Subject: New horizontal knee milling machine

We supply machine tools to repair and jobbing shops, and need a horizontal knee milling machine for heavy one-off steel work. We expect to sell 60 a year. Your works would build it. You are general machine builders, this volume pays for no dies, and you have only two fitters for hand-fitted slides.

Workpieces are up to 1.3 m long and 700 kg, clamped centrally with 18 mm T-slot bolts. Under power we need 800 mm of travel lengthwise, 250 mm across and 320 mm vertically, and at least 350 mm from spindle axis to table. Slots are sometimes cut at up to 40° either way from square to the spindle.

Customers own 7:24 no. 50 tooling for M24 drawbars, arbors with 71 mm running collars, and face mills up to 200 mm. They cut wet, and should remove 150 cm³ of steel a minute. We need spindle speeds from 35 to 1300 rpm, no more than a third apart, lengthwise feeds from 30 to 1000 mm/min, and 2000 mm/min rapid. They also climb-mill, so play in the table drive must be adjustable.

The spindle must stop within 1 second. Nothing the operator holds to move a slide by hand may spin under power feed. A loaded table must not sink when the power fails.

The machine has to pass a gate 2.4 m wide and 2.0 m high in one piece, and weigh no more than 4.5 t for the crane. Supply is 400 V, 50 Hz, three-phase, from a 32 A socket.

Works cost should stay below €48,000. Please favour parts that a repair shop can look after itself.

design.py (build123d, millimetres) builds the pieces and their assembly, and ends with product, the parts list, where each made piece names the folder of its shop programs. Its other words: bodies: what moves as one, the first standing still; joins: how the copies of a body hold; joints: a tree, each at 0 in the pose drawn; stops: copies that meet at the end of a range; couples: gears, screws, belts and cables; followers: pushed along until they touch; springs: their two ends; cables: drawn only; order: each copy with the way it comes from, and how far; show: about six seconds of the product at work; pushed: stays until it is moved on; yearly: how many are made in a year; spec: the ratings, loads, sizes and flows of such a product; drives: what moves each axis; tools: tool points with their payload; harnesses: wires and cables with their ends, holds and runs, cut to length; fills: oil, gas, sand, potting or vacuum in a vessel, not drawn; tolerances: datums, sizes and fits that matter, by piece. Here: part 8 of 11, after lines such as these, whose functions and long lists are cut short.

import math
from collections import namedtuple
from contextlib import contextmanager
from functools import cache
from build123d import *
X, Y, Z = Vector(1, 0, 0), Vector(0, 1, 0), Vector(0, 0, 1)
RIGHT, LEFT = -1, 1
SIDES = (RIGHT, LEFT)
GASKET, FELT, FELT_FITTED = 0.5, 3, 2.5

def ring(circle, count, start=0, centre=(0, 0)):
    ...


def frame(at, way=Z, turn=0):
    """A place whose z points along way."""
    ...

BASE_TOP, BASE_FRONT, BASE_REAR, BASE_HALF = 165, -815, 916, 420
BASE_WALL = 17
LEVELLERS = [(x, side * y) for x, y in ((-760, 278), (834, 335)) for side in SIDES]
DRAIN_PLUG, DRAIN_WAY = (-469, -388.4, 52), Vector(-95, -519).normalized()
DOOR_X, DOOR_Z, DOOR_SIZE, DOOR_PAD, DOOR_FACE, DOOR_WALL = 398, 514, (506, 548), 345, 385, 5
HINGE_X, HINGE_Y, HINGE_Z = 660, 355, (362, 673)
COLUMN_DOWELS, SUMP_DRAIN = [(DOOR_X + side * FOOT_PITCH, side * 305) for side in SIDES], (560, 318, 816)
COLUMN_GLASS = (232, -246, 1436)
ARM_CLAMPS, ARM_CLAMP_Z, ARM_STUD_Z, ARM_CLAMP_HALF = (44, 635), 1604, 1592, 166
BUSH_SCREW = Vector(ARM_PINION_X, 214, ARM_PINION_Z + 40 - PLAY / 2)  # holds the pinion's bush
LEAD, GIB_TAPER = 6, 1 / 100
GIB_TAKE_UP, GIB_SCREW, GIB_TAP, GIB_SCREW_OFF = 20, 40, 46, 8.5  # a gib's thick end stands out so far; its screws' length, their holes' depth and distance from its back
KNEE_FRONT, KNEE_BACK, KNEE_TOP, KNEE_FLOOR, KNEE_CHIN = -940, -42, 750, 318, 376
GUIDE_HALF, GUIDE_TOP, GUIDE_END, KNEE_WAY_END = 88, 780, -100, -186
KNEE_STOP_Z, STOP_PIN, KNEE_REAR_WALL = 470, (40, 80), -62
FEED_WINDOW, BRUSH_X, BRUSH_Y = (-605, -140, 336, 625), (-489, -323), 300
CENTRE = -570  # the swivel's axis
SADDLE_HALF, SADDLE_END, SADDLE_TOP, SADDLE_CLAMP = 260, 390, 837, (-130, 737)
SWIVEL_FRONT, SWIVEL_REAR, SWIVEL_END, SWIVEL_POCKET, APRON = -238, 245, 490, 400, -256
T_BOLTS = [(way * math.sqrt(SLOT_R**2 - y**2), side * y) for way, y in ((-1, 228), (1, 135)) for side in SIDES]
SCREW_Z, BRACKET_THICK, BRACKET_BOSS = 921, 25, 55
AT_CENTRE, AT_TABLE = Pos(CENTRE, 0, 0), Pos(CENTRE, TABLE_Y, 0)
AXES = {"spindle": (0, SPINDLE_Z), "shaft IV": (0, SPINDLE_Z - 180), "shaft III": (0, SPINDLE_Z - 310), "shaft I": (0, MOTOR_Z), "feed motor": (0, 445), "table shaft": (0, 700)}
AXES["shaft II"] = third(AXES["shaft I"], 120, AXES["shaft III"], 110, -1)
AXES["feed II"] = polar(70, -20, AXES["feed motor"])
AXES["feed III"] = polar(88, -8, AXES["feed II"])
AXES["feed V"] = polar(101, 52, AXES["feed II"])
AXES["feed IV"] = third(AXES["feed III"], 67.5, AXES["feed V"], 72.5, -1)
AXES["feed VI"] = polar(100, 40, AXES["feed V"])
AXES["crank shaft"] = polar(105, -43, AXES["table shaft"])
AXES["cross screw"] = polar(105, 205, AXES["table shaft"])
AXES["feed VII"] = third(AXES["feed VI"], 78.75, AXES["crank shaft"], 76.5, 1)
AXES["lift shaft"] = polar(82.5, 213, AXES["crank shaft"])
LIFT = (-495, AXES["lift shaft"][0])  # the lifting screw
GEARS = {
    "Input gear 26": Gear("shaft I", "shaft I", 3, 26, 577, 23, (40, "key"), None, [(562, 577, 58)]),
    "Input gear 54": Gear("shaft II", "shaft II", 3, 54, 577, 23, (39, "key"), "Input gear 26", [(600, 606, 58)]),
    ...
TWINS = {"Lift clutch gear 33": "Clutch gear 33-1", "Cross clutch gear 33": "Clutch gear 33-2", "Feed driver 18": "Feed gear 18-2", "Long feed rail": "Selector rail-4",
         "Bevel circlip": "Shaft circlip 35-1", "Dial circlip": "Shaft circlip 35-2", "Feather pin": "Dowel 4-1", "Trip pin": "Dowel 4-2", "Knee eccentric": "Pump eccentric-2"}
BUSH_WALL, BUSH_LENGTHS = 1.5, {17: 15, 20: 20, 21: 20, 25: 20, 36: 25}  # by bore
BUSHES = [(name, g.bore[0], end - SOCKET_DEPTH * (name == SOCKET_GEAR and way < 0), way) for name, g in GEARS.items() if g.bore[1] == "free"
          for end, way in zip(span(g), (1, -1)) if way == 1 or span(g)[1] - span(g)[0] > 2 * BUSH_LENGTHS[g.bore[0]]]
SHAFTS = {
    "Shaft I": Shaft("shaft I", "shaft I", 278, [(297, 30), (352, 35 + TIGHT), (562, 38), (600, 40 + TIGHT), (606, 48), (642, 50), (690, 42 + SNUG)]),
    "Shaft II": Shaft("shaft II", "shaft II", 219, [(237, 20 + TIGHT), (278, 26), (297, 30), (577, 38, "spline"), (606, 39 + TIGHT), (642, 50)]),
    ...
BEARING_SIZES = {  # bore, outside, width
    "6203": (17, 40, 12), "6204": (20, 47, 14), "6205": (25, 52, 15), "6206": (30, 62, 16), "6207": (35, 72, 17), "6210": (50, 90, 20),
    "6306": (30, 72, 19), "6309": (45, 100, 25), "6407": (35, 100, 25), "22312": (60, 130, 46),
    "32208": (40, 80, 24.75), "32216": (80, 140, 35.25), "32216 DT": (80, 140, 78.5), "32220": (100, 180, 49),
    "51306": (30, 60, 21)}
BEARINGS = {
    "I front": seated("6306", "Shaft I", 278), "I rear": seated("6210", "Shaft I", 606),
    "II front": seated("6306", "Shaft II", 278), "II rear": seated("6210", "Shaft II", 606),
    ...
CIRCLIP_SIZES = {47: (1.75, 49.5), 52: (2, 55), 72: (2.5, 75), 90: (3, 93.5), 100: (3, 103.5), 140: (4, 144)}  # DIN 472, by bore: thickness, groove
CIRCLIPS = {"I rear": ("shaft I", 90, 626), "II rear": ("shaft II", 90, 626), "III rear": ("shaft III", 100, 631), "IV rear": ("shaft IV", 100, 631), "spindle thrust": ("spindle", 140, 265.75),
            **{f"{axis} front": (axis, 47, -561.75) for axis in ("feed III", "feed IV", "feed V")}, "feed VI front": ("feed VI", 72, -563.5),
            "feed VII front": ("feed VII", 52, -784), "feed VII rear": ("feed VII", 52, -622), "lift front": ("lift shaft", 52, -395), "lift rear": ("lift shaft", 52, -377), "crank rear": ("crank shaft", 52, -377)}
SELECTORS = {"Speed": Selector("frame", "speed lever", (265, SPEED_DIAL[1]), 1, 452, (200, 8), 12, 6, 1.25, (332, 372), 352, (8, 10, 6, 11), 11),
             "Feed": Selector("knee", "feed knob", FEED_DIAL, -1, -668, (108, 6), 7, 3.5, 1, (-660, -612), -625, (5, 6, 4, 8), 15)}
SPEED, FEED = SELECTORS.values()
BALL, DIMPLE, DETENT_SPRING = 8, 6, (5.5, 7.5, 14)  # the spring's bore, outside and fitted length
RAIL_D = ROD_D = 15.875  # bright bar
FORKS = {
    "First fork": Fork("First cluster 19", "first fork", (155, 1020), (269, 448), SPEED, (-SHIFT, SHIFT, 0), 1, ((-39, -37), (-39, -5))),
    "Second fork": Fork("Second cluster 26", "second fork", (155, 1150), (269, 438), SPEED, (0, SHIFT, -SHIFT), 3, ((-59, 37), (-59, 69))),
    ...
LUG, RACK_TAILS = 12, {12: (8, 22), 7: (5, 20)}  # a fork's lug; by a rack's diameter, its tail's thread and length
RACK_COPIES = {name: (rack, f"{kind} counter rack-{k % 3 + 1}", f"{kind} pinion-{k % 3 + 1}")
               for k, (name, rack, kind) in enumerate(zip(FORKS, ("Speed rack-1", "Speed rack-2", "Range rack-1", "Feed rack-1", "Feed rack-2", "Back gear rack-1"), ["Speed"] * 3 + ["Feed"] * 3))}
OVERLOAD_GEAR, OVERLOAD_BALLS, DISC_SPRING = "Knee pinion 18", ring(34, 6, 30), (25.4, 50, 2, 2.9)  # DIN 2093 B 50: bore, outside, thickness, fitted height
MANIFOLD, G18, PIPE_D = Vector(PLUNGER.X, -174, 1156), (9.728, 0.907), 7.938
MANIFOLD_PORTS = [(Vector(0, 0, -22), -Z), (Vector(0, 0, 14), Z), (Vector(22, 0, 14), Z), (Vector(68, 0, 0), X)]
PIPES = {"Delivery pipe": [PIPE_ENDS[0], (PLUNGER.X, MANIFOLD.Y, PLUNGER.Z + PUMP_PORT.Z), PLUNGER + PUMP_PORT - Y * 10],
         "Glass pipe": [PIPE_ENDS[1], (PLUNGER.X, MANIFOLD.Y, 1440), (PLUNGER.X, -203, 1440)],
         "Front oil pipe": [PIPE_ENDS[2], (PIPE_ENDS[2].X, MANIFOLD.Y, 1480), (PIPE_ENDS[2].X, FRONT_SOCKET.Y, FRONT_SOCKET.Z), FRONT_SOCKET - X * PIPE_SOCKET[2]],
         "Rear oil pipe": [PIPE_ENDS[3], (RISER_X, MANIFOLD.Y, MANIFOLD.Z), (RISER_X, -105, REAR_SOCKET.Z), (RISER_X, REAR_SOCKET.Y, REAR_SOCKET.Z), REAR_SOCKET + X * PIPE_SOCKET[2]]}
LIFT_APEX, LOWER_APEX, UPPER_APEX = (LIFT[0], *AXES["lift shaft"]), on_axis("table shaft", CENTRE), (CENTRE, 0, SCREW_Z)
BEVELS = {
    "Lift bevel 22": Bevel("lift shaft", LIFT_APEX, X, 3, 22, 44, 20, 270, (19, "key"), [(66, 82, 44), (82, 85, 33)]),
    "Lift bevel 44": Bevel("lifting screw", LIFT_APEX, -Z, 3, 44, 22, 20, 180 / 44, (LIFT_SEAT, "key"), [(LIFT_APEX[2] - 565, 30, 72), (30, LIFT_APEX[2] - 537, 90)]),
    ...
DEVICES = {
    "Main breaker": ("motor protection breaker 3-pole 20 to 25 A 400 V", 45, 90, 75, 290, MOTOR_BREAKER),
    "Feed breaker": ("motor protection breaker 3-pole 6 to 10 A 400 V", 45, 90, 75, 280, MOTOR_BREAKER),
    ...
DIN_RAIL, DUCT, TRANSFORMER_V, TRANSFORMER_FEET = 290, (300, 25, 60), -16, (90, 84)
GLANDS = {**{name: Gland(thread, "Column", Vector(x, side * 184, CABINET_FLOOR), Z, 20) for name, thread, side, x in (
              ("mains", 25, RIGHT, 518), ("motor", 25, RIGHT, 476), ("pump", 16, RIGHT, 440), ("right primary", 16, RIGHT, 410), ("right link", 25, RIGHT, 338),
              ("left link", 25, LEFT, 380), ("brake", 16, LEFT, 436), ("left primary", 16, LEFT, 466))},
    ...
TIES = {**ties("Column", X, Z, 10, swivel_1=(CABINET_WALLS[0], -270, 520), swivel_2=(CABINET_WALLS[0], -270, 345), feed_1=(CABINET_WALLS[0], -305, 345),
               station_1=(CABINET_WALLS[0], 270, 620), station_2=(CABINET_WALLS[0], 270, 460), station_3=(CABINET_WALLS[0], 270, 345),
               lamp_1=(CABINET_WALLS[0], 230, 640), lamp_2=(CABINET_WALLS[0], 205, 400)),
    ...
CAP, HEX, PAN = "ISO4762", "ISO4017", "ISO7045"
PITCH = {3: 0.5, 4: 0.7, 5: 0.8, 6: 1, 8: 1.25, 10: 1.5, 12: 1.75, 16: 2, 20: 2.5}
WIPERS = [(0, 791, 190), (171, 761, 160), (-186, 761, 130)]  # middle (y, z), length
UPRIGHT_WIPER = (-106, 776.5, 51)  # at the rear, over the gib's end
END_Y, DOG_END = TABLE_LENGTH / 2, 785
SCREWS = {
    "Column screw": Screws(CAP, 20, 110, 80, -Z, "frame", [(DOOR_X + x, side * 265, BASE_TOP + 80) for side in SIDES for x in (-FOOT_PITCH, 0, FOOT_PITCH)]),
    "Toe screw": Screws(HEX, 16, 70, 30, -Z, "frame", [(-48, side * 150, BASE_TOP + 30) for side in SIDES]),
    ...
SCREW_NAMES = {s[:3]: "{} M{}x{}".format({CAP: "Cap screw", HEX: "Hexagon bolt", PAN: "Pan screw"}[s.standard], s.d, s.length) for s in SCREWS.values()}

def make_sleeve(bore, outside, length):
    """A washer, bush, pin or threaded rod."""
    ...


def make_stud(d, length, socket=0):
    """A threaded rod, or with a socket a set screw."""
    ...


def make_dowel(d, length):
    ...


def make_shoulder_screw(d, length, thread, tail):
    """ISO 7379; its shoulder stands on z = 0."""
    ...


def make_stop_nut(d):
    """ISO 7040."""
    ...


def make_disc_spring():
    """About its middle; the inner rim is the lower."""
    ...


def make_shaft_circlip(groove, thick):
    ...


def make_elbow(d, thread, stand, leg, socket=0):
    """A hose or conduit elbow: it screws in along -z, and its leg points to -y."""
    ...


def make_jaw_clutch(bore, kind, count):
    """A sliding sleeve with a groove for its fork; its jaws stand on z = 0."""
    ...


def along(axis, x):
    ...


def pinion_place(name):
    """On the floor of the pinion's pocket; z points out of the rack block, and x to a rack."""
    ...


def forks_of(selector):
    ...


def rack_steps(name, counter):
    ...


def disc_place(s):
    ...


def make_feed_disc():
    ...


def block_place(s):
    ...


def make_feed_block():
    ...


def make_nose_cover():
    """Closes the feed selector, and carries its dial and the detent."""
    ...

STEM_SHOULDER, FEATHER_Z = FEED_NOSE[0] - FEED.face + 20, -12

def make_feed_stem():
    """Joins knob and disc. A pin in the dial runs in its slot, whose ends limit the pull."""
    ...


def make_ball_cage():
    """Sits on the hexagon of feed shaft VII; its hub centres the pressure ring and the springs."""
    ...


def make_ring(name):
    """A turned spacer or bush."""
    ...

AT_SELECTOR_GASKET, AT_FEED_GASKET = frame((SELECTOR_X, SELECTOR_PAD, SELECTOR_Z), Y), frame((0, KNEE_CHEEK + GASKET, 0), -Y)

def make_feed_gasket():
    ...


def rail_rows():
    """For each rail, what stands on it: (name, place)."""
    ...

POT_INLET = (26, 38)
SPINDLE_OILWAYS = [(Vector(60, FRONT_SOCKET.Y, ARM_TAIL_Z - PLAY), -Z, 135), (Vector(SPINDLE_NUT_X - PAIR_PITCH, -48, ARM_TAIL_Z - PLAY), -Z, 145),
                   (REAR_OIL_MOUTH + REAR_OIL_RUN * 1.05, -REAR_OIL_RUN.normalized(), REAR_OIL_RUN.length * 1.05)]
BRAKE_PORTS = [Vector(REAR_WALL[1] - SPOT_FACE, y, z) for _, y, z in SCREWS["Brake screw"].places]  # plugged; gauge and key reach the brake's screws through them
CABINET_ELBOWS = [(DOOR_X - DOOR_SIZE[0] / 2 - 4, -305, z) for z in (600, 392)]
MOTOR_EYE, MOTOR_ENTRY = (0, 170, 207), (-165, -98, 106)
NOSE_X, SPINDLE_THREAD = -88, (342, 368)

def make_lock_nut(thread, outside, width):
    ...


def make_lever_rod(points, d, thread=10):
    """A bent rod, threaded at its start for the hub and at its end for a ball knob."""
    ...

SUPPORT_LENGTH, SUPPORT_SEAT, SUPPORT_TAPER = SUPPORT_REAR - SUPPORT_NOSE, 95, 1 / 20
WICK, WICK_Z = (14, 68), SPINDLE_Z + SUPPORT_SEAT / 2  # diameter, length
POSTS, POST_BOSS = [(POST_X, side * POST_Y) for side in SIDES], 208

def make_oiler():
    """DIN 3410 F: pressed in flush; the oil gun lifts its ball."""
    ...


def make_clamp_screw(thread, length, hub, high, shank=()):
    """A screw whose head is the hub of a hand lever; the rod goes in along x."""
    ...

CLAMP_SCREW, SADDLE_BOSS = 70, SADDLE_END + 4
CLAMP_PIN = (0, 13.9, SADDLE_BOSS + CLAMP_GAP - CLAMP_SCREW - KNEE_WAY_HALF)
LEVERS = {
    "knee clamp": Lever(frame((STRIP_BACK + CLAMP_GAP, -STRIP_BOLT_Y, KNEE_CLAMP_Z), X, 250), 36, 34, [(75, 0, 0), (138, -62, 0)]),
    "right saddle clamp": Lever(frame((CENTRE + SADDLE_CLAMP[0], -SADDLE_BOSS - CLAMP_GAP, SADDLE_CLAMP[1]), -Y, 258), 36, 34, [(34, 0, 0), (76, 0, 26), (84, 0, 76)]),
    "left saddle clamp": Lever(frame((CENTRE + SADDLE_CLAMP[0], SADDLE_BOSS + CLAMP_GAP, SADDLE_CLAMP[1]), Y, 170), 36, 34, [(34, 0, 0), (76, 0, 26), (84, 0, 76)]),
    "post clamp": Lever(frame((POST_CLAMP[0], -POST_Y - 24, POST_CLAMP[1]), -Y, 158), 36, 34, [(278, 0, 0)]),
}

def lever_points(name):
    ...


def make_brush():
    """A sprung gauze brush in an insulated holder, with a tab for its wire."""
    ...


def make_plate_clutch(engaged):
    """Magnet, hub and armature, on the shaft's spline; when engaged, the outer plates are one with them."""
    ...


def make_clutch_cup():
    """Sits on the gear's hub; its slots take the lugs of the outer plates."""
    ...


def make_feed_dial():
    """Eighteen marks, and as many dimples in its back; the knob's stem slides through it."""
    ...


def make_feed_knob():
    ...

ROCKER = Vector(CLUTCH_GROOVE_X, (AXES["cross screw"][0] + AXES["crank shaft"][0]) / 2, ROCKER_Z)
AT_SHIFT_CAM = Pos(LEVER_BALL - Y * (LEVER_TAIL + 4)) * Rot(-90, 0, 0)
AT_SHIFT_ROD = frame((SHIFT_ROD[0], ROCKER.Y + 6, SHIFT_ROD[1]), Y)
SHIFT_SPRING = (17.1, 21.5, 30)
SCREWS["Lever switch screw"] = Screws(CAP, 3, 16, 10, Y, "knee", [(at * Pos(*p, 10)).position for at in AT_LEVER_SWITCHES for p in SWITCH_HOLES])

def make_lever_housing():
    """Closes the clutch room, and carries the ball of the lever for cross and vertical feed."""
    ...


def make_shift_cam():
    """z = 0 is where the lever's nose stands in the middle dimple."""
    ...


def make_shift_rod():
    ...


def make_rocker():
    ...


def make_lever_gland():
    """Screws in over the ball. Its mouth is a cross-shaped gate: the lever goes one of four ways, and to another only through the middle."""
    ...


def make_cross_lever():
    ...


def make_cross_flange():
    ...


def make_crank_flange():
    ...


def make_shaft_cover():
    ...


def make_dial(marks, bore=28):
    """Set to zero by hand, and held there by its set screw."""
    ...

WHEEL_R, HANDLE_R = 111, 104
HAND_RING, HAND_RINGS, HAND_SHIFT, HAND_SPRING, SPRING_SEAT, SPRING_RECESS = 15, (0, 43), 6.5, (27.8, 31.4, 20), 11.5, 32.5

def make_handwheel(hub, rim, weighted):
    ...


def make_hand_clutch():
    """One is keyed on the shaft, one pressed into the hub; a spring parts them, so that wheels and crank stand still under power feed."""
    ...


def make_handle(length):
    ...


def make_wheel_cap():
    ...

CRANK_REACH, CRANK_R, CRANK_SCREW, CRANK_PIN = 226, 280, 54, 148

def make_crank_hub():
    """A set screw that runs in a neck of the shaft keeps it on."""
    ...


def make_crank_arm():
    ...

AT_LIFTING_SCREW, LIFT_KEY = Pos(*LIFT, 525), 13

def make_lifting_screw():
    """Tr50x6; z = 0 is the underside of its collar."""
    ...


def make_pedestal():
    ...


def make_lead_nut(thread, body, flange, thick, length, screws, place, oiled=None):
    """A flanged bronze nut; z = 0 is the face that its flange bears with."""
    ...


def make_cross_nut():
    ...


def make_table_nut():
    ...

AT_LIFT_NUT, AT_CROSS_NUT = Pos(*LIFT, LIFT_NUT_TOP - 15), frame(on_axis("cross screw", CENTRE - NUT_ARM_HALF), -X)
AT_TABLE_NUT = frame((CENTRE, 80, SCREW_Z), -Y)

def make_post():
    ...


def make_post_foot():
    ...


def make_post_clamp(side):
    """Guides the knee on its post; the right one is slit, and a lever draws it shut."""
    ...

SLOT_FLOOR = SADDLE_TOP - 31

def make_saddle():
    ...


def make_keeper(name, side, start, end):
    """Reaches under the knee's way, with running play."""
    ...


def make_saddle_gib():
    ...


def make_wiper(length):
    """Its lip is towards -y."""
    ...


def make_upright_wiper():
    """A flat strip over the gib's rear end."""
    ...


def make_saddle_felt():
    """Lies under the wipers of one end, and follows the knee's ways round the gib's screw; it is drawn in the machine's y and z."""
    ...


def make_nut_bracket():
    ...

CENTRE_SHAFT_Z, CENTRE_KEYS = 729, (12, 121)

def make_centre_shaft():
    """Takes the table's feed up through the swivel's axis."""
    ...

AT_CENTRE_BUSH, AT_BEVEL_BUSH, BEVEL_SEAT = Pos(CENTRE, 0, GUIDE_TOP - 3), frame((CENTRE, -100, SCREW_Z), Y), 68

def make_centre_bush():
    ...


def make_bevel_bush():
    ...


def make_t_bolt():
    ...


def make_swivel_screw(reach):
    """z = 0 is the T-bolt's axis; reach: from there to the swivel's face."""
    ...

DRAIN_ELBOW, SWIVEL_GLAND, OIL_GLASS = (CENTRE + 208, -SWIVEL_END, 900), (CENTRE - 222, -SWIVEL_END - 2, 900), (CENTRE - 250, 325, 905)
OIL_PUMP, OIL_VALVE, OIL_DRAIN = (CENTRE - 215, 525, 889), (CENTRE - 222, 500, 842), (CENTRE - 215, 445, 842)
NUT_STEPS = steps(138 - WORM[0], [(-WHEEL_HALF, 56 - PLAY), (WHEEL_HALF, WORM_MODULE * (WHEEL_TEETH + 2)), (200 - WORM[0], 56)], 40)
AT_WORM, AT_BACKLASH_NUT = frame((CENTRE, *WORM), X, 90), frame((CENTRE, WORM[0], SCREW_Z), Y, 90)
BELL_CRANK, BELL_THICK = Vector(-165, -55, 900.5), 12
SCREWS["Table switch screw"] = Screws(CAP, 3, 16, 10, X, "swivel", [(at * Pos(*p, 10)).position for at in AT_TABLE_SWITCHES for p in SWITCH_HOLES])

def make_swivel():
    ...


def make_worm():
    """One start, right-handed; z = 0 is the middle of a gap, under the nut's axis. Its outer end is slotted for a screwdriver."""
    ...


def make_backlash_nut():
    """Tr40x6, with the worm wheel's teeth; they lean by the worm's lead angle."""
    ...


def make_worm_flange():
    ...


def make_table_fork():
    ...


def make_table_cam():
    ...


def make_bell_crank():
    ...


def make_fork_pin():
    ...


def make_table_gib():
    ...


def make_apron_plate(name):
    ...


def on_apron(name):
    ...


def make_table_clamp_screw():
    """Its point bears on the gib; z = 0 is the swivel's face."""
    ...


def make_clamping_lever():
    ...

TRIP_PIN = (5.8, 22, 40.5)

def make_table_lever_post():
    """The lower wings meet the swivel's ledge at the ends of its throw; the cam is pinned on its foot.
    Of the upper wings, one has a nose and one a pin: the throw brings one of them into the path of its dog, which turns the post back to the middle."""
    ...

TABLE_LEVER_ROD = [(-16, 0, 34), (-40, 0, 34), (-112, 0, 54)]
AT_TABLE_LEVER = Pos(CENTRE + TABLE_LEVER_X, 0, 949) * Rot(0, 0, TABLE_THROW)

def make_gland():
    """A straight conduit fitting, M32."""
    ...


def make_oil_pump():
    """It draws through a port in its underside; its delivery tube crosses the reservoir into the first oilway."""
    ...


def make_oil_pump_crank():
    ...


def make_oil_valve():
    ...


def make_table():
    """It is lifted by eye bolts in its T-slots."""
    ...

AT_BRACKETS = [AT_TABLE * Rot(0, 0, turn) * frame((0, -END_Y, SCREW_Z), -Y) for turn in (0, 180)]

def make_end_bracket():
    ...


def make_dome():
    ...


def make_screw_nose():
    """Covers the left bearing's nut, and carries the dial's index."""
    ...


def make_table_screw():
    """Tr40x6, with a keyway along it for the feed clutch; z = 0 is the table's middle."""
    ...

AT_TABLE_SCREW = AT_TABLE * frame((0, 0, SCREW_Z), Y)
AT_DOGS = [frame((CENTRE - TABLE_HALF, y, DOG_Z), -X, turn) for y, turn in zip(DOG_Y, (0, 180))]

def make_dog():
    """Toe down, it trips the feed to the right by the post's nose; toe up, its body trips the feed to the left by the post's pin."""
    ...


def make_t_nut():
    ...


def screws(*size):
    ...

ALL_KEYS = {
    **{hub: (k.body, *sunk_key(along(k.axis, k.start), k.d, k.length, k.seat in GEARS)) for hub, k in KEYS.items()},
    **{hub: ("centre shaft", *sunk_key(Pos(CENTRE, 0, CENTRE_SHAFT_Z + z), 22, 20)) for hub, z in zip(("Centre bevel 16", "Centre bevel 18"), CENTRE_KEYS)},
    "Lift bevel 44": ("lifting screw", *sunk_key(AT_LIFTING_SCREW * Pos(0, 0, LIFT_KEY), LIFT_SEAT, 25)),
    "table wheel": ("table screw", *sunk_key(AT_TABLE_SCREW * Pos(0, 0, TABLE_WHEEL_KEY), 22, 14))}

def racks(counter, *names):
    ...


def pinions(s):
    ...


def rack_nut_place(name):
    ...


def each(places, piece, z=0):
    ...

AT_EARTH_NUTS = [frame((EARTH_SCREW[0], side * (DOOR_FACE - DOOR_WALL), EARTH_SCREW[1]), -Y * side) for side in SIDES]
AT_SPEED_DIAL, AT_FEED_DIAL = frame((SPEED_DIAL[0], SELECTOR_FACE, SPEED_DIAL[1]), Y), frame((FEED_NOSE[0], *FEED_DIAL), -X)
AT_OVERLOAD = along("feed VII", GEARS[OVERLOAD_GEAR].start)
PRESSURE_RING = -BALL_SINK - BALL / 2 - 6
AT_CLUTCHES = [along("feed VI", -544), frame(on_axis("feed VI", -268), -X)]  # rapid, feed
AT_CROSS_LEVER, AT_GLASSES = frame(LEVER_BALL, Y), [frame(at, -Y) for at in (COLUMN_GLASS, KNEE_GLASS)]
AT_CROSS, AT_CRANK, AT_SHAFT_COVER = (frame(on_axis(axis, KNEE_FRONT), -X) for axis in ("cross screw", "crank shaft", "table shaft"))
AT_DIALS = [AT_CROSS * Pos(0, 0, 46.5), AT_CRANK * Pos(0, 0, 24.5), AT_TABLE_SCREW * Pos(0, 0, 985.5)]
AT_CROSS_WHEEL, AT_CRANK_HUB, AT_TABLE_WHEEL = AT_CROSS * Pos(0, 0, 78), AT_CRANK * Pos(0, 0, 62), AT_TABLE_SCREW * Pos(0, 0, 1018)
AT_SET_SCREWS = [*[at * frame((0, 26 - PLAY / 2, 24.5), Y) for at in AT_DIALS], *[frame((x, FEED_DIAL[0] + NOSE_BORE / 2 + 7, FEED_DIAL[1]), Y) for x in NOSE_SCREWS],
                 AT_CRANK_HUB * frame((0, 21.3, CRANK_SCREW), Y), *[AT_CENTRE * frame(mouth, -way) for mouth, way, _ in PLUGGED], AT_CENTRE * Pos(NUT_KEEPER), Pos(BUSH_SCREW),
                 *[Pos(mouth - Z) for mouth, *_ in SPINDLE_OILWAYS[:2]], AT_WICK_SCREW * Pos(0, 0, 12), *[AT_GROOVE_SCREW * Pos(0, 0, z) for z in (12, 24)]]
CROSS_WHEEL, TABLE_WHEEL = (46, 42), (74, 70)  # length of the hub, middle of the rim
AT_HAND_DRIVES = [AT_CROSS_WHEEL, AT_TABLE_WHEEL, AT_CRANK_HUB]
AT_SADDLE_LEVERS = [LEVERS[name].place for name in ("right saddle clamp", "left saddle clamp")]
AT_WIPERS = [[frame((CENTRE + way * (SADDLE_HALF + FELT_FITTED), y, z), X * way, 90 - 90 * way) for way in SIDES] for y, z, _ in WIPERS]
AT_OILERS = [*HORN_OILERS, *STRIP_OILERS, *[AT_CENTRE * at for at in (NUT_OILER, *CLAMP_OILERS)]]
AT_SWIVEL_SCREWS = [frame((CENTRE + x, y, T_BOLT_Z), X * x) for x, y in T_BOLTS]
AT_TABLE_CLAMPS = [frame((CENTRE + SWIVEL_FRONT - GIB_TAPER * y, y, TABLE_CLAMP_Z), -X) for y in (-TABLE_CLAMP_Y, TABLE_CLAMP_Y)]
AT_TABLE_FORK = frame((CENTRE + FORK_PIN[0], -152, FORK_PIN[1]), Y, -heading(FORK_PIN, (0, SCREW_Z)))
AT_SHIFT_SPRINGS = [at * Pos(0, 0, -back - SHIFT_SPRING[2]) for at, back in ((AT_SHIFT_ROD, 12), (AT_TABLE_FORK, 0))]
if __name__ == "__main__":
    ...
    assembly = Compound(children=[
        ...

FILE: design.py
        AT_CLUTCHES[1] * make_plate_clutch(True),  # Feed clutch-1
        *each(AT_CLUTCHES, make_clutch_cup()),  # Clutch cup
        along("feed VI", -486) * make_ring("Clutch spacer"),  # Clutch spacer-1
        along("feed V", -584.3) * make_shaft_circlip(19, 1.2),  # Idler circlip-1
        AT_FEED_DIAL * make_feed_dial(),  # Feed dial-1
        AT_FEED_DIAL * Pos(0, 0, 126.2) * make_feed_knob(),  # Feed knob-1
        AT_FEED_GASKET * make_feed_gasket(),  # Feed gasket-1
        AT_FEED_DIAL * make_nose_cover(),  # Nose cover-1
        *each([AT_FEED_DIAL * frame((4.7, 0, FEATHER_Z), X), AT_TABLE_LEVER * Pos(TRIP_PIN)], make_dowel(4, 10)),  # Dowel 4
        AT_FEED_DIAL * make_feed_stem(),  # Feed stem-1
        disc_place(FEED) * make_feed_disc(),  # Feed disc-1
        block_place(FEED) * make_feed_block(),  # Feed rack block-1
        *racks(0, "Third fork", "Fourth fork"),  # Feed rack
        *racks(1, *forks_of(FEED)),  # Feed counter rack
        *racks(0, "Back gear fork"),  # Back gear rack
        *pinions(FEED),  # Feed pinion
        *each(map(pinion_place, forks_of(FEED)), make_shoulder_screw(*FEED.axle)),  # Feed pinion screw
        *each([rack_nut_place(name) for name in forks_of(SPEED)], make_stop_nut(8)),  # Stop nut M8
        *each([*map(rack_nut_place, forks_of(FEED)), *AT_EARTH_NUTS], make_stop_nut(5)),  # Stop nut M5
        *each([frame((x, BRUSH_Y, AXES["feed VI"][1]), -Y) for x in BRUSH_X], make_brush()),  # Clutch brush
        AT_OVERLOAD * make_ball_cage(),  # Ball cage-1
        AT_OVERLOAD * Pos(0, 0, PRESSURE_RING) * make_ring("Pressure ring"),  # Pressure ring-1
        *each([AT_OVERLOAD * Pos(0, 0, PRESSURE_RING - (k + 0.5) * DISC_SPRING[3]) * Rot(180 * (k + 1), 0, 0) for k in range(4)], make_disc_spring()),  # Disc spring
        AT_OVERLOAD * Pos(0, 0, PRESSURE_RING - 4 * DISC_SPRING[3] - 10) * make_lock_nut(16, 36, 10),  # Overload nut-1
        make_lever_housing(),  # Lever housing-1
        AT_CROSS_LEVER * make_lever_gland(),  # Lever gland-1
        AT_CROSS_LEVER * make_cross_lever(),  # Cross lever-1
        AT_SHIFT_CAM * make_shift_cam(),  # Shift cam-1
        AT_SHIFT_ROD * make_shift_rod(),  # Shift rod-1
        Pos(ROCKER) * make_rocker(),  # Rocker-1
        *each(AT_SHIFT_SPRINGS, make_sleeve(*SHIFT_SPRING)),  # Shift spring
        *each([at * ring_at for at in AT_HAND_DRIVES for ring_at in (Location(), Pos(0, 0, HAND_RINGS[1]) * Rot(180, 0, 180))], make_hand_clutch()),  # Hand clutch
        *each(AT_HAND_DRIVES, make_sleeve(*HAND_SPRING), SPRING_SEAT),  # Hand spring
        *each([along(axis, -839) for axis in ("cross screw", "crank shaft")], make_jaw_clutch(40, "spline", 9)),  # Jaw clutch
        AT_CROSS * make_cross_flange(),  # Cross flange-1
        AT_CRANK * make_crank_flange(),  # Crank flange-1
        AT_SHAFT_COVER * make_shaft_cover(),  # Shaft cover-1
        *each(AT_DIALS[::2], make_dial(120)),  # Screw dial
        AT_DIALS[1] * make_dial(40),  # Lift dial-1
        *each(AT_SET_SCREWS, make_stud(6, 12, 3)),  # Set screw
        AT_CROSS_WHEEL * make_handwheel(*CROSS_WHEEL, True),  # Cross handwheel-1
        AT_TABLE_WHEEL * make_handwheel(*TABLE_WHEEL, True),  # Table handwheel-1
        *each([AT_CROSS_WHEEL * Pos(0, 0, CROSS_WHEEL[0]), AT_TABLE_WHEEL * Pos(0, 0, TABLE_WHEEL[0])], make_wheel_cap()),  # Wheel cap
        *each([AT_CROSS_WHEEL * Pos(0, HANDLE_R, CROSS_WHEEL[1] + 14), AT_TABLE_WHEEL * Pos(0, HANDLE_R, TABLE_WHEEL[1] + 14), AT_CRANK_HUB * Pos(0, CRANK_R, CRANK_REACH + 8)], make_handle(90)),  # Handle
        AT_CRANK_HUB * make_crank_hub(),  # Crank hub-1
        AT_CRANK_HUB * make_crank_arm(),  # Crank arm-1
        AT_LIFTING_SCREW * make_lifting_screw(),  # Lifting screw-1
        Pos(*LIFT, BASE_TOP) * make_pedestal(),  # Pedestal-1
        AT_LIFT_NUT * make_lead_nut(50, 68, 100, 15, 75, "Lift nut screw", AT_LIFT_NUT),  # Lift nut-1
        *each([Pos(*p, BASE_TOP) for p in POSTS], make_post()),  # Post
        *each([Pos(*p, BASE_TOP) for p in POSTS], make_post_foot()),  # Post foot
        Pos(*POSTS[0], KNEE_CHIN) * make_post_clamp(RIGHT),  # Post clamp-1
        Pos(*POSTS[1], KNEE_CHIN) * make_post_clamp(LEFT),  # Post guide-1
        LEVERS["post clamp"].place * make_lever_rod(lever_points("post clamp"), ROD_D),  # Post lever rod-1
        AT_CENTRE * make_saddle(),  # Saddle-1
        AT_CENTRE * make_keeper("Left keeper screw", LEFT, -SADDLE_HALF, SADDLE_HALF),  # Left keeper-1
        *each([AT_CENTRE, AT_CENTRE * Pos(395, 0)], make_keeper("Front keeper screw", RIGHT, -SADDLE_HALF, -135)),  # Right keeper
        Pos(CENTRE, -GUIDE_HALF, KNEE_TOP + 0.1) * make_saddle_gib(),  # Saddle gib-1
        frame((CENTRE - SADDLE_HALF - FELT, 0, 0), X) * make_saddle_felt(),  # Saddle felt-1
        frame((CENTRE + SADDLE_HALF, 0, 0), X) * make_saddle_felt(),  # Saddle felt-2
        frame((CENTRE + SADDLE_HALF + FELT_FITTED, *UPRIGHT_WIPER[:2]), X, 90) * make_upright_wiper(),  # Upright wiper-1
        *each(AT_WIPERS[0], make_wiper(WIPERS[0][2])),  # Middle wiper
        *each(AT_WIPERS[1], make_wiper(WIPERS[1][2])),  # Left wiper
        *each(AT_WIPERS[2], make_wiper(WIPERS[2][2])),  # Right wiper
        *each([*AT_SADDLE_LEVERS, LEVERS["post clamp"].place], make_clamp_screw(16, CLAMP_SCREW, *LEVERS["post clamp"][1:3])),  # Clamp screw
        *each(AT_SADDLE_LEVERS, make_lever_rod(lever_points("right saddle clamp"), ROD_D)),  # Saddle clamp rod
        *each(AT_SADDLE_LEVERS, make_sleeve(*CLAMP_PIN), -CLAMP_SCREW - CLAMP_PIN[2]),  # Saddle clamp pin
        AT_CENTRE * make_nut_bracket(),  # Nut bracket-1
        AT_CROSS_NUT * make_cross_nut(),  # Cross nut-1
        *each([frame(LOWER_APEX, X) * Pos(0, 0, 95.1), AT_FEED_DIAL * Pos(0, 0, -25.65)], make_shaft_circlip(33, 1.5)),  # Shaft circlip 35
        Pos(CENTRE, 0, CENTRE_SHAFT_Z) * make_centre_shaft(),  # Centre shaft-1
        AT_CENTRE_BUSH * make_centre_bush(),  # Centre bush-1
        AT_BEVEL_BUSH * make_bevel_bush(),  # Bevel bush-1
        *each(AT_OILERS, make_oiler()),  # Ball oiler
        *each([Pos(CENTRE + x, y, SLOT_FLOOR + 13) * Rot(0, 0, 180 * (x < 0)) for x, y in T_BOLTS], make_t_bolt()),  # T-bolt
        *each(AT_SWIVEL_SCREWS[:2], make_swivel_screw(T_BOLTS[0][0] - SWIVEL_FRONT)),  # Front swivel screw
        *each(AT_SWIVEL_SCREWS[2:], make_swivel_screw(SWIVEL_REAR - T_BOLTS[2][0])),  # Rear swivel screw
        AT_CENTRE * make_swivel(),  # Swivel-1
        AT_CENTRE * make_table_gib(),  # Table gib-1
        on_apron("Switch plate") * make_apron_plate("Switch plate"),  # Switch plate-1
        on_apron("Button plate") * make_apron_plate("Button plate"),  # Button plate-1
        on_apron("Chart plate") * make_apron_plate("Chart plate"),  # Chart plate-1
        *each(AT_TABLE_CLAMPS, make_table_clamp_screw()),  # Table clamp screw
        *each([at * Rot(0, 0, 90 - 35 * side) for at, side in zip(AT_TABLE_CLAMPS, SIDES)], make_clamping_lever(), 36),  # Table clamp lever
        AT_TABLE_LEVER * make_table_lever_post(),  # Table lever post-1
        AT_TABLE_LEVER * make_table_cam(),  # Table cam-1
        AT_CENTRE * Pos(BELL_CRANK) * make_bell_crank(),  # Bell crank-1
        AT_TABLE_LEVER * make_lever_rod(TABLE_LEVER_ROD, ROD_D),  # Table lever rod-1
        frame(SWIVEL_GLAND, -Y) * make_gland(),  # Conduit gland-1
        frame(DRAIN_ELBOW, -Y) * make_elbow(48, 42, 30, 50, POT_INLET[1]),  # Drain elbow-1
        frame(OIL_PUMP, Y) * make_oil_pump(),  # Oil pump-1
        frame(OIL_PUMP, Y) * make_oil_pump_crank(),  # Oil pump crank-1
        frame(OIL_VALVE, -Z) * make_oil_valve(),  # Oil valve-1
        frame((CENTRE, -106.5, SCREW_Z), Y) * make_jaw_clutch(40.1, "free", 7),  # Table clutch-1
        AT_TABLE_FORK * make_table_fork(),  # Table fork-1
        AT_TABLE_FORK * make_fork_pin(),  # Fork pin-1
        AT_TABLE_NUT * make_table_nut(),  # Table nut-1
        AT_BACKLASH_NUT * make_backlash_nut(),  # Backlash nut-1
        AT_WORM * make_worm(),  # Backlash worm-1
        AT_WORM * make_worm_flange(),  # Worm flange-1
        AT_TABLE * make_table(),  # Table-1
        *each(AT_BRACKETS, make_end_bracket()),  # End bracket
        AT_TABLE_SCREW * make_table_screw(),  # Table screw-1
        *each([*[at * Pos(0, 0, BRACKET_BOSS) for at in AT_BRACKETS], AT_LIFTING_SCREW * Pos(0, 0, 115.2)], make_lock_nut(30, 48, 12)),  # Lock nut M30
        AT_BRACKETS[0] * Pos(0, 0, BRACKET_BOSS) * make_dome(),  # Screw dome-1
        AT_BRACKETS[1] * Pos(0, 0, BRACKET_BOSS) * make_screw_nose(),  # Screw nose-1
        *each(AT_DOGS, make_dog()),  # Trip dog
        *each(AT_DOGS, make_t_nut()),  # T-nut
        *screws(CAP, 3, 16),  # Cap screw M3x16
        *screws(CAP, 6, 16),  # Cap screw M6x16
        *screws(CAP, 6, 25),  # Cap screw M6x25
        *screws(CAP, 8, 25),  # Cap screw M8x25
        *screws(CAP, 10, 30),  # Cap screw M10x30
        *screws(CAP, 12, 35),  # Cap screw M12x35
        *screws(CAP, 20, 110),  # Cap screw M20x110
        *screws(HEX, 16, 40),  # Hexagon bolt M16x40
        *screws(HEX, 16, 70),  # Hexagon bolt M16x70
        *screws(PAN, 4, 8),  # Pan screw M4x8
        *screws(PAN, 5, 16),  # Pan screw M5x16
    ])

# ================================================================ product
PAINT, BRIGHT, BLACKENED, BLACK = "#8e9192 paint", "steel", "blackened steel", "black plastic"
IRON, WAY_IRON, ALUMINIUM = "cast iron", "cast iron GJL-300", "aluminium A356"
C45, GEAR_STEEL, SHAFT_STEEL, BRONZE, SHEET_STEEL = "steel C45", "case-hardening steel 20MnCr5", "alloy steel 42CrMo4", "bronze CuSn12", "steel DC01"


def made(material, finish, *names):
    return {name: {"folder": name.lower().replace(" ", "_").replace("-", "_"), "material": material, "finish": finish} for name in names}


def bought(what, material, finish, grams):
    return {"bought": what, "material": material, "finish": finish, "grams": grams}


def one(*names):
    return [TWINS.get(name, name + "-1") for name in names]


def many(name, *numbers):
    """Copies by their numbers; one number gives all up to it."""
    return [f"{name}-{k}" for k in (numbers if len(numbers) > 1 else range(1, numbers[0] + 1))]


def screw_set(*names):
    """The copies of these sets; screws of one size are numbered through."""
    uses = lambda size: [name for name, s in SCREWS.items() if s[:3] == size for _ in s.places]
    return [f"{SCREW_NAMES[SCREWS[name][:3]]}-{k + 1}" for name in names for k, use in enumerate(uses(SCREWS[name][:3])) if use == name]


def ring_copies(name):
    """The inner and the outer ring of a bearing."""
    code = BEARINGS[name].code
    return [f"{which} ring {code}-{[n for n, b in BEARINGS.items() if b.code == code].index(name) + 1}" for which in ("Inner", "Outer")]


def key_copy(hub):
    size = ALL_KEYS[hub][1]
    return "Key {}x{}x{}-{}".format(*size, [n for n, k in ALL_KEYS.items() if k[1] == size].index(hub) + 1)


def circlip_copy(name):
    bore = CIRCLIPS[name][1]
    return f"Circlip {bore}-{[n for n, c in CIRCLIPS.items() if c[1] == bore].index(name) + 1}"


def rack_nut(name):
    s = FORKS[name].selector
    return f"Stop nut M{RACK_TAILS[s.rack][0]}-{forks_of(s).index(name) + 1}"


def rail_copies():
    """The copies on each rail, in their row."""
    seen = []
    return [[seen.append(name) or f"{name}-{seen.count(name)}" for name, _ in row] for row in rail_rows()]


def gland_copy(name):
    thread = GLANDS[name].thread
    return f"Cable gland M{thread}-{[n for n, g in GLANDS.items() if g.thread == thread].index(name) + 1}"


def tie_copy(name):
    return f"Tie mount-{list(TIES).index(name) + 1}"


def bush_copies(gear_name):
    bore = GEARS[gear_name].bore[0]
    return [f"Gear bush {bore}-{k + 1}" for k, name in enumerate(b[0] for b in BUSHES if b[1] == bore) if name == gear_name]


def bearing_piece(code, inner):
    if code[:2] in ("62", "63"):
        return {"bought": "BEARING " + code}
    bore, outside, width = BEARING_SIZES[code]
    kind = {"2": "spherical roller", "3": "taper roller", "5": "thrust ball", "6": "deep groove ball"}[code[0]]
    share = (0.62, 0.25)[not inner] if code[0] in "35" else (0.23, 0.5)[not inner]  # of a solid ring's mass
    return bought(f"{code} {kind} bearing, bore {bore}" + ", matched pair in tandem with spacers" * code.endswith("DT"), "steel", BRIGHT, round(0.0055 * share * (outside**2 - bore**2) * width))


MAIN_MOTOR, FEED_MOTOR = "three-phase flange motor, frame 160 B5, 400 V 11 kW, 1460 rpm", "three-phase flange motor, frame 100 B5, 351 long, 400 V 3 kW, 1430 rpm"
BRAKE, CLUTCH = "electromagnetic plate brake 160 N m, 24 V 40 W", "electromagnetic plate clutch {} N m, 24 V 24 W"
BUTTON, STOP = "flush push button for a 22 mm hole, 24 V 4 A", "latching emergency stop button for a 22 mm hole, yellow collar, 24 V 4 A"
CAM_SWITCH, LATCH = "rotary cam switch 32 A, 3-pole, plate 48 x 48", "flush lever latch 106 x 26, quarter turn"
TAP, LAMP, OIL_PUMP_UNIT = "coolant ball valve G3/8, 10 bar", "machine lamp on a jointed arm, halogen 24 V 55 W", "hand oil pump with crank, 2 ml a turn"
HOSE, GLASS = "jointed coolant hose 3/8, with nozzle", "oil sight glass M{}x1.5"
PLUNGER_PUMP, MICROSWITCH = "cam-driven plunger oil pump with return spring, ball valves, suction tube and strainer, 12 x 6 stroke, 2 bar", "sealed microswitch with plunger, one make and one break contact, IP67, 24 V 5 A"

PIECES = {
    **made(IRON, PAINT, "Base", "Side cover", "Selector housing", "Overarm", "Arbor support", "Feed housing", "Lever housing", "Pedestal", "Post foot", "Post clamp", "Post guide",
           "Nut bracket", "End bracket", "Pinion bush", "Screw nose", "Cross flange", "Crank flange", "Shaft cover"),
    **made(WAY_IRON, PAINT, "Column", "Knee", "Saddle", "Swivel", "Right knee strip", "Left knee strip", "Left keeper", "Right keeper"),
    **made(WAY_IRON, BRIGHT, "Table", "Knee gib", "Saddle gib", "Table gib"),
    **made(IRON, "dark grey paint", "Screw dome"),
    **made(IRON, "black paint", "Strainer"),
    **made(IRON, "#c8cacb paint", "Cross handwheel", "Table handwheel"),
    **made(ALUMINIUM, PAINT, "Rear cowl", "Right door", "Left door", "Motor hood"),
    **made(SHEET_STEEL, PAINT, "Chip tray", "Wiring plate", "Filler plate", "Switch plate"),
    **made(SHEET_STEEL, "zinc steel", "Mounting plate", "Latch tongue", "Button plate", "Station plate", "Upright wiper", "Chart plate", "Rating plate", "Hood plate", "Name plate"),
    **made(SHEET_STEEL, BRIGHT, "Way cover"),
    **made(SHEET_STEEL, "dark grey paint", "Lifting plate"),
    **made(GEAR_STEEL, BRIGHT, *[name for name in GEARS if name not in TWINS], "Clutch gear 33", *BEVELS, "Spindle", "Jaw clutch", "Table clutch", "Shift cam", "Table cam", "Pump eccentric", "Ball cage", "Pressure ring"),
    **made(SHAFT_STEEL, BRIGHT, *SHAFTS, "Centre shaft", "Lifting screw", "Table screw", "Selector shaft", "Speed disc", "Feed disc", "Lever rack", "Lever pinion",
           *[copy[:-2] for copies in RACK_COPIES.values() for copy in copies]),
    **made(IRON, BRIGHT, "Speed rack block", "Feed rack block", "Nose cover"),
    **made("aluminium 6061-T6", "aluminium", "Oil manifold"),
    **made("copper", "copper", *PIPES),
    **made("spring steel", BRIGHT, "Detent spring", "Shift spring", "Hand spring"),

    **made("card", "#5a6a5a plastic", "Cover gasket", "Selector gasket", "Feed gasket", "Wiring gasket", "Filler gasket"),  # oil-proof gasket paper
    **made("felt", "dark grey plastic", "Saddle felt", "Knee felt"),
    **made("foam", "black rubber", "Door gasket"),
    **made(BRONZE, "bronze", *FORKS, *[f"Gear bush {bore}" for bore in BUSH_LENGTHS], "Disc yoke", "Table fork", "Centre bush", "Bevel bush", "Lift nut", "Cross nut", "Table nut", "Backlash nut"),
    **made(BRONZE, "#96928c metal", "Support bush"),
    **made(C45, BRIGHT, "Shift rod", "Rocker", "Bell crank", "Hand clutch", "Backlash worm", "Worm flange"),
    **made(C45, BRIGHT, "Feed stem", "Clutch cup", "Fork pin", "Coupling half", "Selector rail", "Short feed rail", "Clutch spacer", "Overarm rack", "Overarm pinion",
           "Post", "Saddle clamp pin", "Knee clamp pin", "T-bolt", "Table clamp screw", "Middle wiper", "Left wiper", "Right wiper", "Knee wiper", "Filler cap", "Lever gland"),
    **made(C45, "chrome", "Speed dial", "Speed lever hub", "Speed lever rod", "Feed dial", "Cross lever", "Screw dial", "Lift dial"),
    **made(C45, "zinc steel", "Knee clamp rod", "Clamp screw", "Knee clamp screw", "Saddle clamp rod", "Post lever rod", "Table lever post", "Table lever rod"),
    **made(C45, BLACKENED, "Drive key", "Clamp pad", "Gib screw", "Front swivel screw", "Rear swivel screw", "Wheel cap", "Crank hub", "Trip dog", "Travel cam"),
    **made(C45, PAINT, "Spindle cap", "Rear cap", "Crank arm", "Large bore plug", "Small bore plug", "Coolant block"),
    **{name: {"bought": "{} M{}x{}".format(*size), "finish": {PAN: "zinc steel", HEX: PAINT, CAP: BLACKENED}[size[0]]} for size, name in SCREW_NAMES.items()},
    **{f"{which} ring {b.code}": bearing_piece(b.code, which == "Inner") for b in BEARINGS.values() for which in ("Inner", "Outer")},
    **{"Key {}x{}x{}".format(*size): bought("round-ended key DIN 6885, {} x {} x {}".format(*size), "steel", BRIGHT, round(0.0074 * math.prod(size))) for _, size, _ in ALL_KEYS.values()},
    **{f"Circlip {bore}": bought(f"circlip DIN 472 for a bore of {bore}", "spring steel", BLACKENED, round(0.0014 * thick * bore**2)) for bore, (thick, _) in CIRCLIP_SIZES.items()},
    "Idler circlip": bought("circlip DIN 471 for a shaft of 20", "spring steel", BLACKENED, 2),
    "Shaft circlip 35": bought("circlip DIN 471 for a shaft of 35", "spring steel", BLACKENED, 4),
    "Selector circlip": bought("circlip DIN 471 for a shaft of 14", "spring steel", BLACKENED, 1),
    "Spring pin": bought("slotted spring pin ISO 8752 4 x 26", "spring steel", BLACKENED, 1.6),
    **{f"{name} pinion screw": bought("shoulder screw ISO 7379 {} x {}, M{}".format(*s.axle), "steel", BLACKENED, round(s.axle[0]**3 / 42)) for name, s in SELECTORS.items()},
    "Detent ball": {"bought": f"BALL {BALL}", "finish": BRIGHT},
    "Disc spring": bought("disc spring DIN 2093 B 50, preloaded to 2.9 high, 2600 N", "spring steel", BLACKENED, 23),
    "Overload nut": bought("slotted lock nut M16 x 1.5, 36 x 10, self-locking", "steel", BLACKENED, 55),
    **{name: bought(f"rotary shaft seal {size}, type A, NBR", "rubber NBR", "black rubber", grams) for name, size, grams in (("Nose seal", "128 x 150 x 13", 105), ("Tail seal", "45 x 62 x 8", 20), ("Input seal", "50 x 90 x 10", 60), ("Shaft seal", "28 x 47 x 7", 12))},
    "End cap": bought("sealing cap 100 x 10, NBR on steel", "rubber NBR", "black rubber", 70),
    "Plunger pump": bought(PLUNGER_PUMP, IRON, BLACKENED, 640),
    "Pump plunger": bought(PLUNGER_PUMP, "steel", BRIGHT, 55),
    "Pipe fitting": bought("compression fitting G1/8 for tube of 8", "brass", "brass", 22),
    "Clutch brush": bought("clutch brush with holder M10, for oil, 24 V 3 A", "brass", "brass", 45),
    "Microswitch": bought(MICROSWITCH, "PBT", BLACK, 7),
    "Switch plunger": bought(MICROSWITCH, "POM", "#dc3232 plastic", 0.3),
    **{name: bought(what, "PA6-GF30 V0", "#6eb432 plastic" if name == "Earth terminal" else "light grey plastic", grams) for name, (what, *_, grams, _) in DEVICES.items()},
    "Transformer": bought("control transformer 400 V to 24 V and 27 V, 250 VA", "steel", "dark grey paint", 4300),
    "DIN rail": bought(f"DIN rail 35 x 7.5, {DIN_RAIL} long", "steel", "zinc steel", 100),
    "Duct": bought("slotted wiring duct 25 x 60, 300 long", "PVC", "grey plastic", 70),
    "Duct lid": bought("clip-on lid for a wiring duct of 25, 300 long", "PVC", "grey plastic", 20),
    **{f"Cable gland M{thread}": bought(f"cable gland M{thread} x 1.5 for cable of {cables}, oil-tight", "polyamide", "grey plastic", grams) for thread, cables, grams in ((25, "9 to 16", 16), (16, "4 to 10", 7))},
    "Tie mount": bought("mount for cable ties 24 x 15, self-adhesive, with a hole for M4", "polyamide", BLACK, 1.5),
    "Terminal strip": bought("screw terminal strip, 14 ways of 4 mm2, 24 A 450 V", "polyamide", "white plastic", 45),
    "Hose clamp": bought("ear clamp 20", "stainless steel", BRIGHT, 3),
    **{name: {"bought": what, "finish": BLACKENED} for name, what in {
        "Levelling screw": "ROD M16x200", "Clamp stud": "ROD M16x355", "Support stud": "ROD M16x305", "Washer M16": "ISO7089 M16", "Nut M16": "ISO4032 M16", "Dowel 12": "ISO2338 12x45",
        "Dowel 40": "ISO2338 {}x{}".format(*STOP_PIN), "Dowel 4": "ISO2338 4x10", "Stop nut M8": "ISO7040 M8", "Stop nut M5": "ISO7040 M5",
        "Set screw": "ISO4026 M6x12"}.items()},
    "Main motor housing": bought(MAIN_MOTOR, IRON, PAINT, 105800),
    "Main motor shaft": bought(MAIN_MOTOR, "steel", BRIGHT, 9200),
    "Feed motor housing": bought(FEED_MOTOR, "aluminium", PAINT, 19110),
    "Feed motor shaft": bought(FEED_MOTOR, "steel", BRIGHT, 1890),
    "Coolant pump": bought("immersed coolant pump 22 L/min, 400 V 90 W", "aluminium", PAINT, 3800),
    "Eye bolt": bought("eye bolt DIN 580 M12", "steel", PAINT, 180),
    "Brake stator": bought(BRAKE, "steel", BLACKENED, 3000),
    "Brake rotor": bought(BRAKE, "steel", BRIGHT, 1300),
    "Rapid clutch": bought(CLUTCH.format(63), "steel", BLACKENED, 1550),
    "Rapid clutch plates": bought(CLUTCH.format(63), "steel", BRIGHT, 290),
    "Feed clutch": bought(CLUTCH.format(100), "steel", BLACKENED, 1840),
    "Coupling bush": bought("rubber coupling bush 12 x 22 x 20", "rubber", "black rubber", 7),
    "Spindle nut": bought("precision lock nut M80 x 2, 105 x 18, radial screws", "steel", BLACKENED, 490),
    "Support nut": bought("slotted lock nut M90 x 2, 112 x 14", "steel", BRIGHT, 370),
    "Wick": bought("round wool felt wick, {} x {}".format(*WICK), "felt", "grey felt", 4),
    "Lock nut M30": bought("slotted lock nut M30 x 1.5, 48 x 12, self-locking", "steel", BLACKENED, 95),
    "Plug M30": bought("screw plug DIN908 M30x1.5", "steel", "zinc steel", 85),
    "Plug M16": bought("screw plug DIN908 M16x1.5", "steel", "zinc steel", 26),
    "Ball oiler": bought("drive-in ball oiler DIN3410 F8", "brass", "brass", 2),
    **{f"{name} sight glass": bought(GLASS.format(d), "brass", "brass", 2 * d) for name, d in (("Large", 30), ("Small", 20))},
    **{f"{name} pane": bought(GLASS.format(d), "glass", "clear", d // 6) for name, d in (("Large", 30), ("Small", 20))},
    "Ball knob": bought("ball knob DIN 319 C40, M10, black", "phenolic", BLACK, 44),
    "Feed knob": bought("fluted knob 82 mm, M12, black", "phenolic", BLACK, 220),
    "Handle": bought("fixed handle DIN 39, 25 x 90, M10", "steel", "chrome", 200),
    "Table clamp lever": bought("adjustable clamping lever M12, tapped, lever 108 mm", "zinc", "black paint", 170),
    "T-nut": bought("T-slot nut DIN 508 M8 x 14", "steel", BLACKENED, 42),
    "Button barrel": bought(BUTTON, "polyamide", "chrome", 30),
    "Stop barrel": bought(STOP, "polyamide", "yellow plastic", 35),
    "Button nut": bought("ring nut M22 x 1.5", "polyamide", BLACK, 2),
    "Start button": bought(BUTTON, "polyamide", "#14a06e plastic", 4),
    "Stop button": bought(BUTTON, "polyamide", "#dc3232 plastic", 4),
    "Rapid button": bought(BUTTON, "polyamide", BLACK, 4),
    "Emergency stop": bought(STOP, "polyamide", "#dc3232 plastic", 15),
    "Cam switch": bought(CAM_SWITCH, "polyamide", BLACK, 130),  # the right one is ordered as an isolator, the left one as a changeover
    "Cam switch knob": bought(CAM_SWITCH, "polyamide", "#c0141e plastic", 12),
    "Cam switch nut": bought("ring nut M40 x 1.5", "polyamide", BLACK, 4),
    "Lamp switch": bought("surface rocker switch 24 V 6 A", "polyamide", BLACK, 45),
    "Hinge eye": bought("hinge eye 14 x 34, stud M8 x 15 with locking patch", "steel", PAINT, 37),
    "Hinge pin": bought("grooved hinge pin 7 x 68", "steel", PAINT, 23),
    "Latch case": bought(LATCH, "zinc", "chrome", 140),
    "Latch lever": bought(LATCH, "zinc", PAINT, 60),
    "Conduit elbow": bought("conduit elbow M32, 90 degrees", "zinc", "dark grey paint", 190),
    "Conduit gland": bought("conduit fitting M32, straight", "polyamide", BLACK, 30),
    "Drain elbow": bought("hose elbow M42 x 1.5 to 32, 90 degrees", "polyamide", BLACK, 110),
    "Hose tail": bought("hose tail G3/8 to 13", "brass", "chrome", 45),
    "Hose clip": bought("P-clip 22", "steel", "zinc steel", 10),
    "Coolant tap": bought(TAP, "brass", "chrome", 85),
    "Coolant tap handle": bought(TAP, "polyamide", "#b4141e plastic", 8),
    "Hose stem": bought(HOSE, "POM", "#e6501e plastic", 4),
    "Hose link": bought(HOSE, "POM", "#1e3ca0 plastic", 4),
    "Nozzle": bought(HOSE, "POM", "#e6501e plastic", 5),
    "Lamp foot": bought(LAMP, "steel", "zinc steel", 380),
    "Lamp arm": bought(LAMP, "aluminium", "aluminium", 1350),
    "Lamp glass": bought(LAMP, "glass", "clear", 70),
    "Oil pump": bought(OIL_PUMP_UNIT, "aluminium", PAINT, 320),
    "Oil pump crank": bought(OIL_PUMP_UNIT, "steel", "chrome", 170),
    "Oil valve": bought("oil drain cock M16 x 1.5, with ball knob", "steel", BLACKENED, 80),
}


def male(d, pitch, start, end):
    """A thread between two places on the piece's z, or between two points."""
    start, end = (list(Vector(p)) if not isinstance(p, (int, float)) else [0, 0, p] for p in (start, end))
    return {"male": True, "d": d, "pitch": pitch, "from": start, "to": end}


def female(*sizes):
    return {**male(*sizes), "male": False}


def port(d, pitch, at, way, depth, origin=(0, 0, 0)):
    return female(d, pitch, Vector(at) - Vector(origin), Vector(at) - Vector(origin) + way * depth)


def rod_threads(points):
    first, second, *_, before, last = [Vector(p) for p in [*points[:2], *points[-2:]]]
    return [male(12, 1.75, first, first + (first - second).normalized() * 14), male(10, 1.5, last, last + (last - before).normalized() * 14)]


def clamp_threads(name, length, start=0):
    hub, high = LEVERS[name][1:3]
    return [male(16, 2, start, 4 - length), port(12, 1.75, (hub / 2 - 3, 0, high - 15), -X, 18)]


def gib_threads(places):
    return [port(10, 1.5, at.position, -at.z_axis.direction, GIB_TAP) for at in places]


def gland_threads(host):
    return [port(g.thread, 1.5, g.at, -g.way, 12) for g in GLANDS.values() if g.host == host]


G38 = (16.662, 1.337)
THREADS = {
    "Base": [port(30, 1.5, DRAIN_PLUG, -DRAIN_WAY, BASE_WALL), *[port(16, 2, (*p, BASE_TOP), -Z, 40) for p in LEVELLERS]],
    "Clamp pad": [port(16, 2, (0, ARM_CLAMP_Z - ARM_STUD_Z, 0), Z, 52)],
    "Eye bolt": [male(12, 1.75, 0, -20)],
    "Main motor housing": [port(12, 1.75, MOTOR_EYE, -Y, 24)],
    "Column": [port(30, 1.5, COLUMN_GLASS, Y, 20), port(6, 1, BUSH_SCREW, -Z, 12), port(16, 1.5, SUMP_DRAIN, -Y, 16), *gland_threads("Column"), *[port(6, 1, mouth, way, 13) for mouth, way, _ in SPINDLE_OILWAYS[:2]],
               *[port(16, 1.5, p, -X, 16) for p in BRAKE_PORTS], *[port(32, 1.5, p, X, 20) for p in CABINET_ELBOWS], *[port(8, 1.25, (HINGE_X, side * DOOR_PAD, z - 17), -Y * side, 20) for side in SIDES for z in HINGE_Z]],
    "Spindle": [male(80, 2, *[x - NOSE_X for x in SPINDLE_THREAD]), *[port(16, 2, p, Z, 26) for p in ring(101.6, 4, 45)]],
    "Spindle nut": [female(80, 2, 0, 18)],
    "Support bush": [male(90, 2, SUPPORT_LENGTH - 6, SUPPORT_LENGTH + 15)],
    "Support nut": [female(90, 2, 0, 14)],
    "Lifting screw": [male(50, LEAD, -455, -10), male(30, 1.5, 115.2, 130)],
    "Lift nut": [female(50, LEAD, -75, 15)],
    "Cross screw": [male(32, LEAD, 294, 834)],
    "Cross nut": [female(32, LEAD, -80, 8)],
    "Table screw": [male(40, LEAD, 1 - END_Y, END_Y - 1), *[male(30, 1.5, side * (END_Y + BRACKET_BOSS), side * (END_Y + BRACKET_BOSS + 16)) for side in SIDES]],
    "Table nut": [female(40, LEAD, -58, 10)],
    "Backlash nut": [female(40, LEAD, NUT_STEPS[0][1], NUT_STEPS[-1][1])],
    "Lock nut M30": [female(30, 1.5, 0, 12)],
    **{f"Plug M{d}": [male(d, 1.5, 0, -12)] for d in (16, 30)},
    **{f"{name} sight glass": [male(d, 1.5, 0, -10)] for name, d in (("Large", 30), ("Small", 20))},
    **{copies[0][:-2]: [male(thread, PITCH[thread], end - 11, end)] for name, copies in RACK_COPIES.items() for end, thread in rack_steps(name, 0)[2:]},
    **{f"{name} pinion screw": [male(s.axle[2], PITCH[s.axle[2]], 0, -s.axle[3])] for name, s in SELECTORS.items()},
    "Feed shaft VII": [male(16, 1.5, 0, 16)],
    "Overload nut": [female(16, 1.5, 0, 10)],
    **{f"{name} rack block": [port(s.axle[2], PITCH[s.axle[2]], at.position, -at.z_axis.direction, s.axle[3]) for fork_name in forks_of(s) for at in [block_place(s).inverse() * pinion_place(fork_name)]] for name, s in SELECTORS.items()},
    "Oil manifold": [port(*G18, mouth, -way, 7) for mouth, way in MANIFOLD_PORTS],
    "Coolant block": [port(*G38, X * 22 * way, -X * way, 10) for way in SIDES],
    **{f"{name} bore plug": [female(6, 1, 0, 7)] for name in ("Large", "Small")},
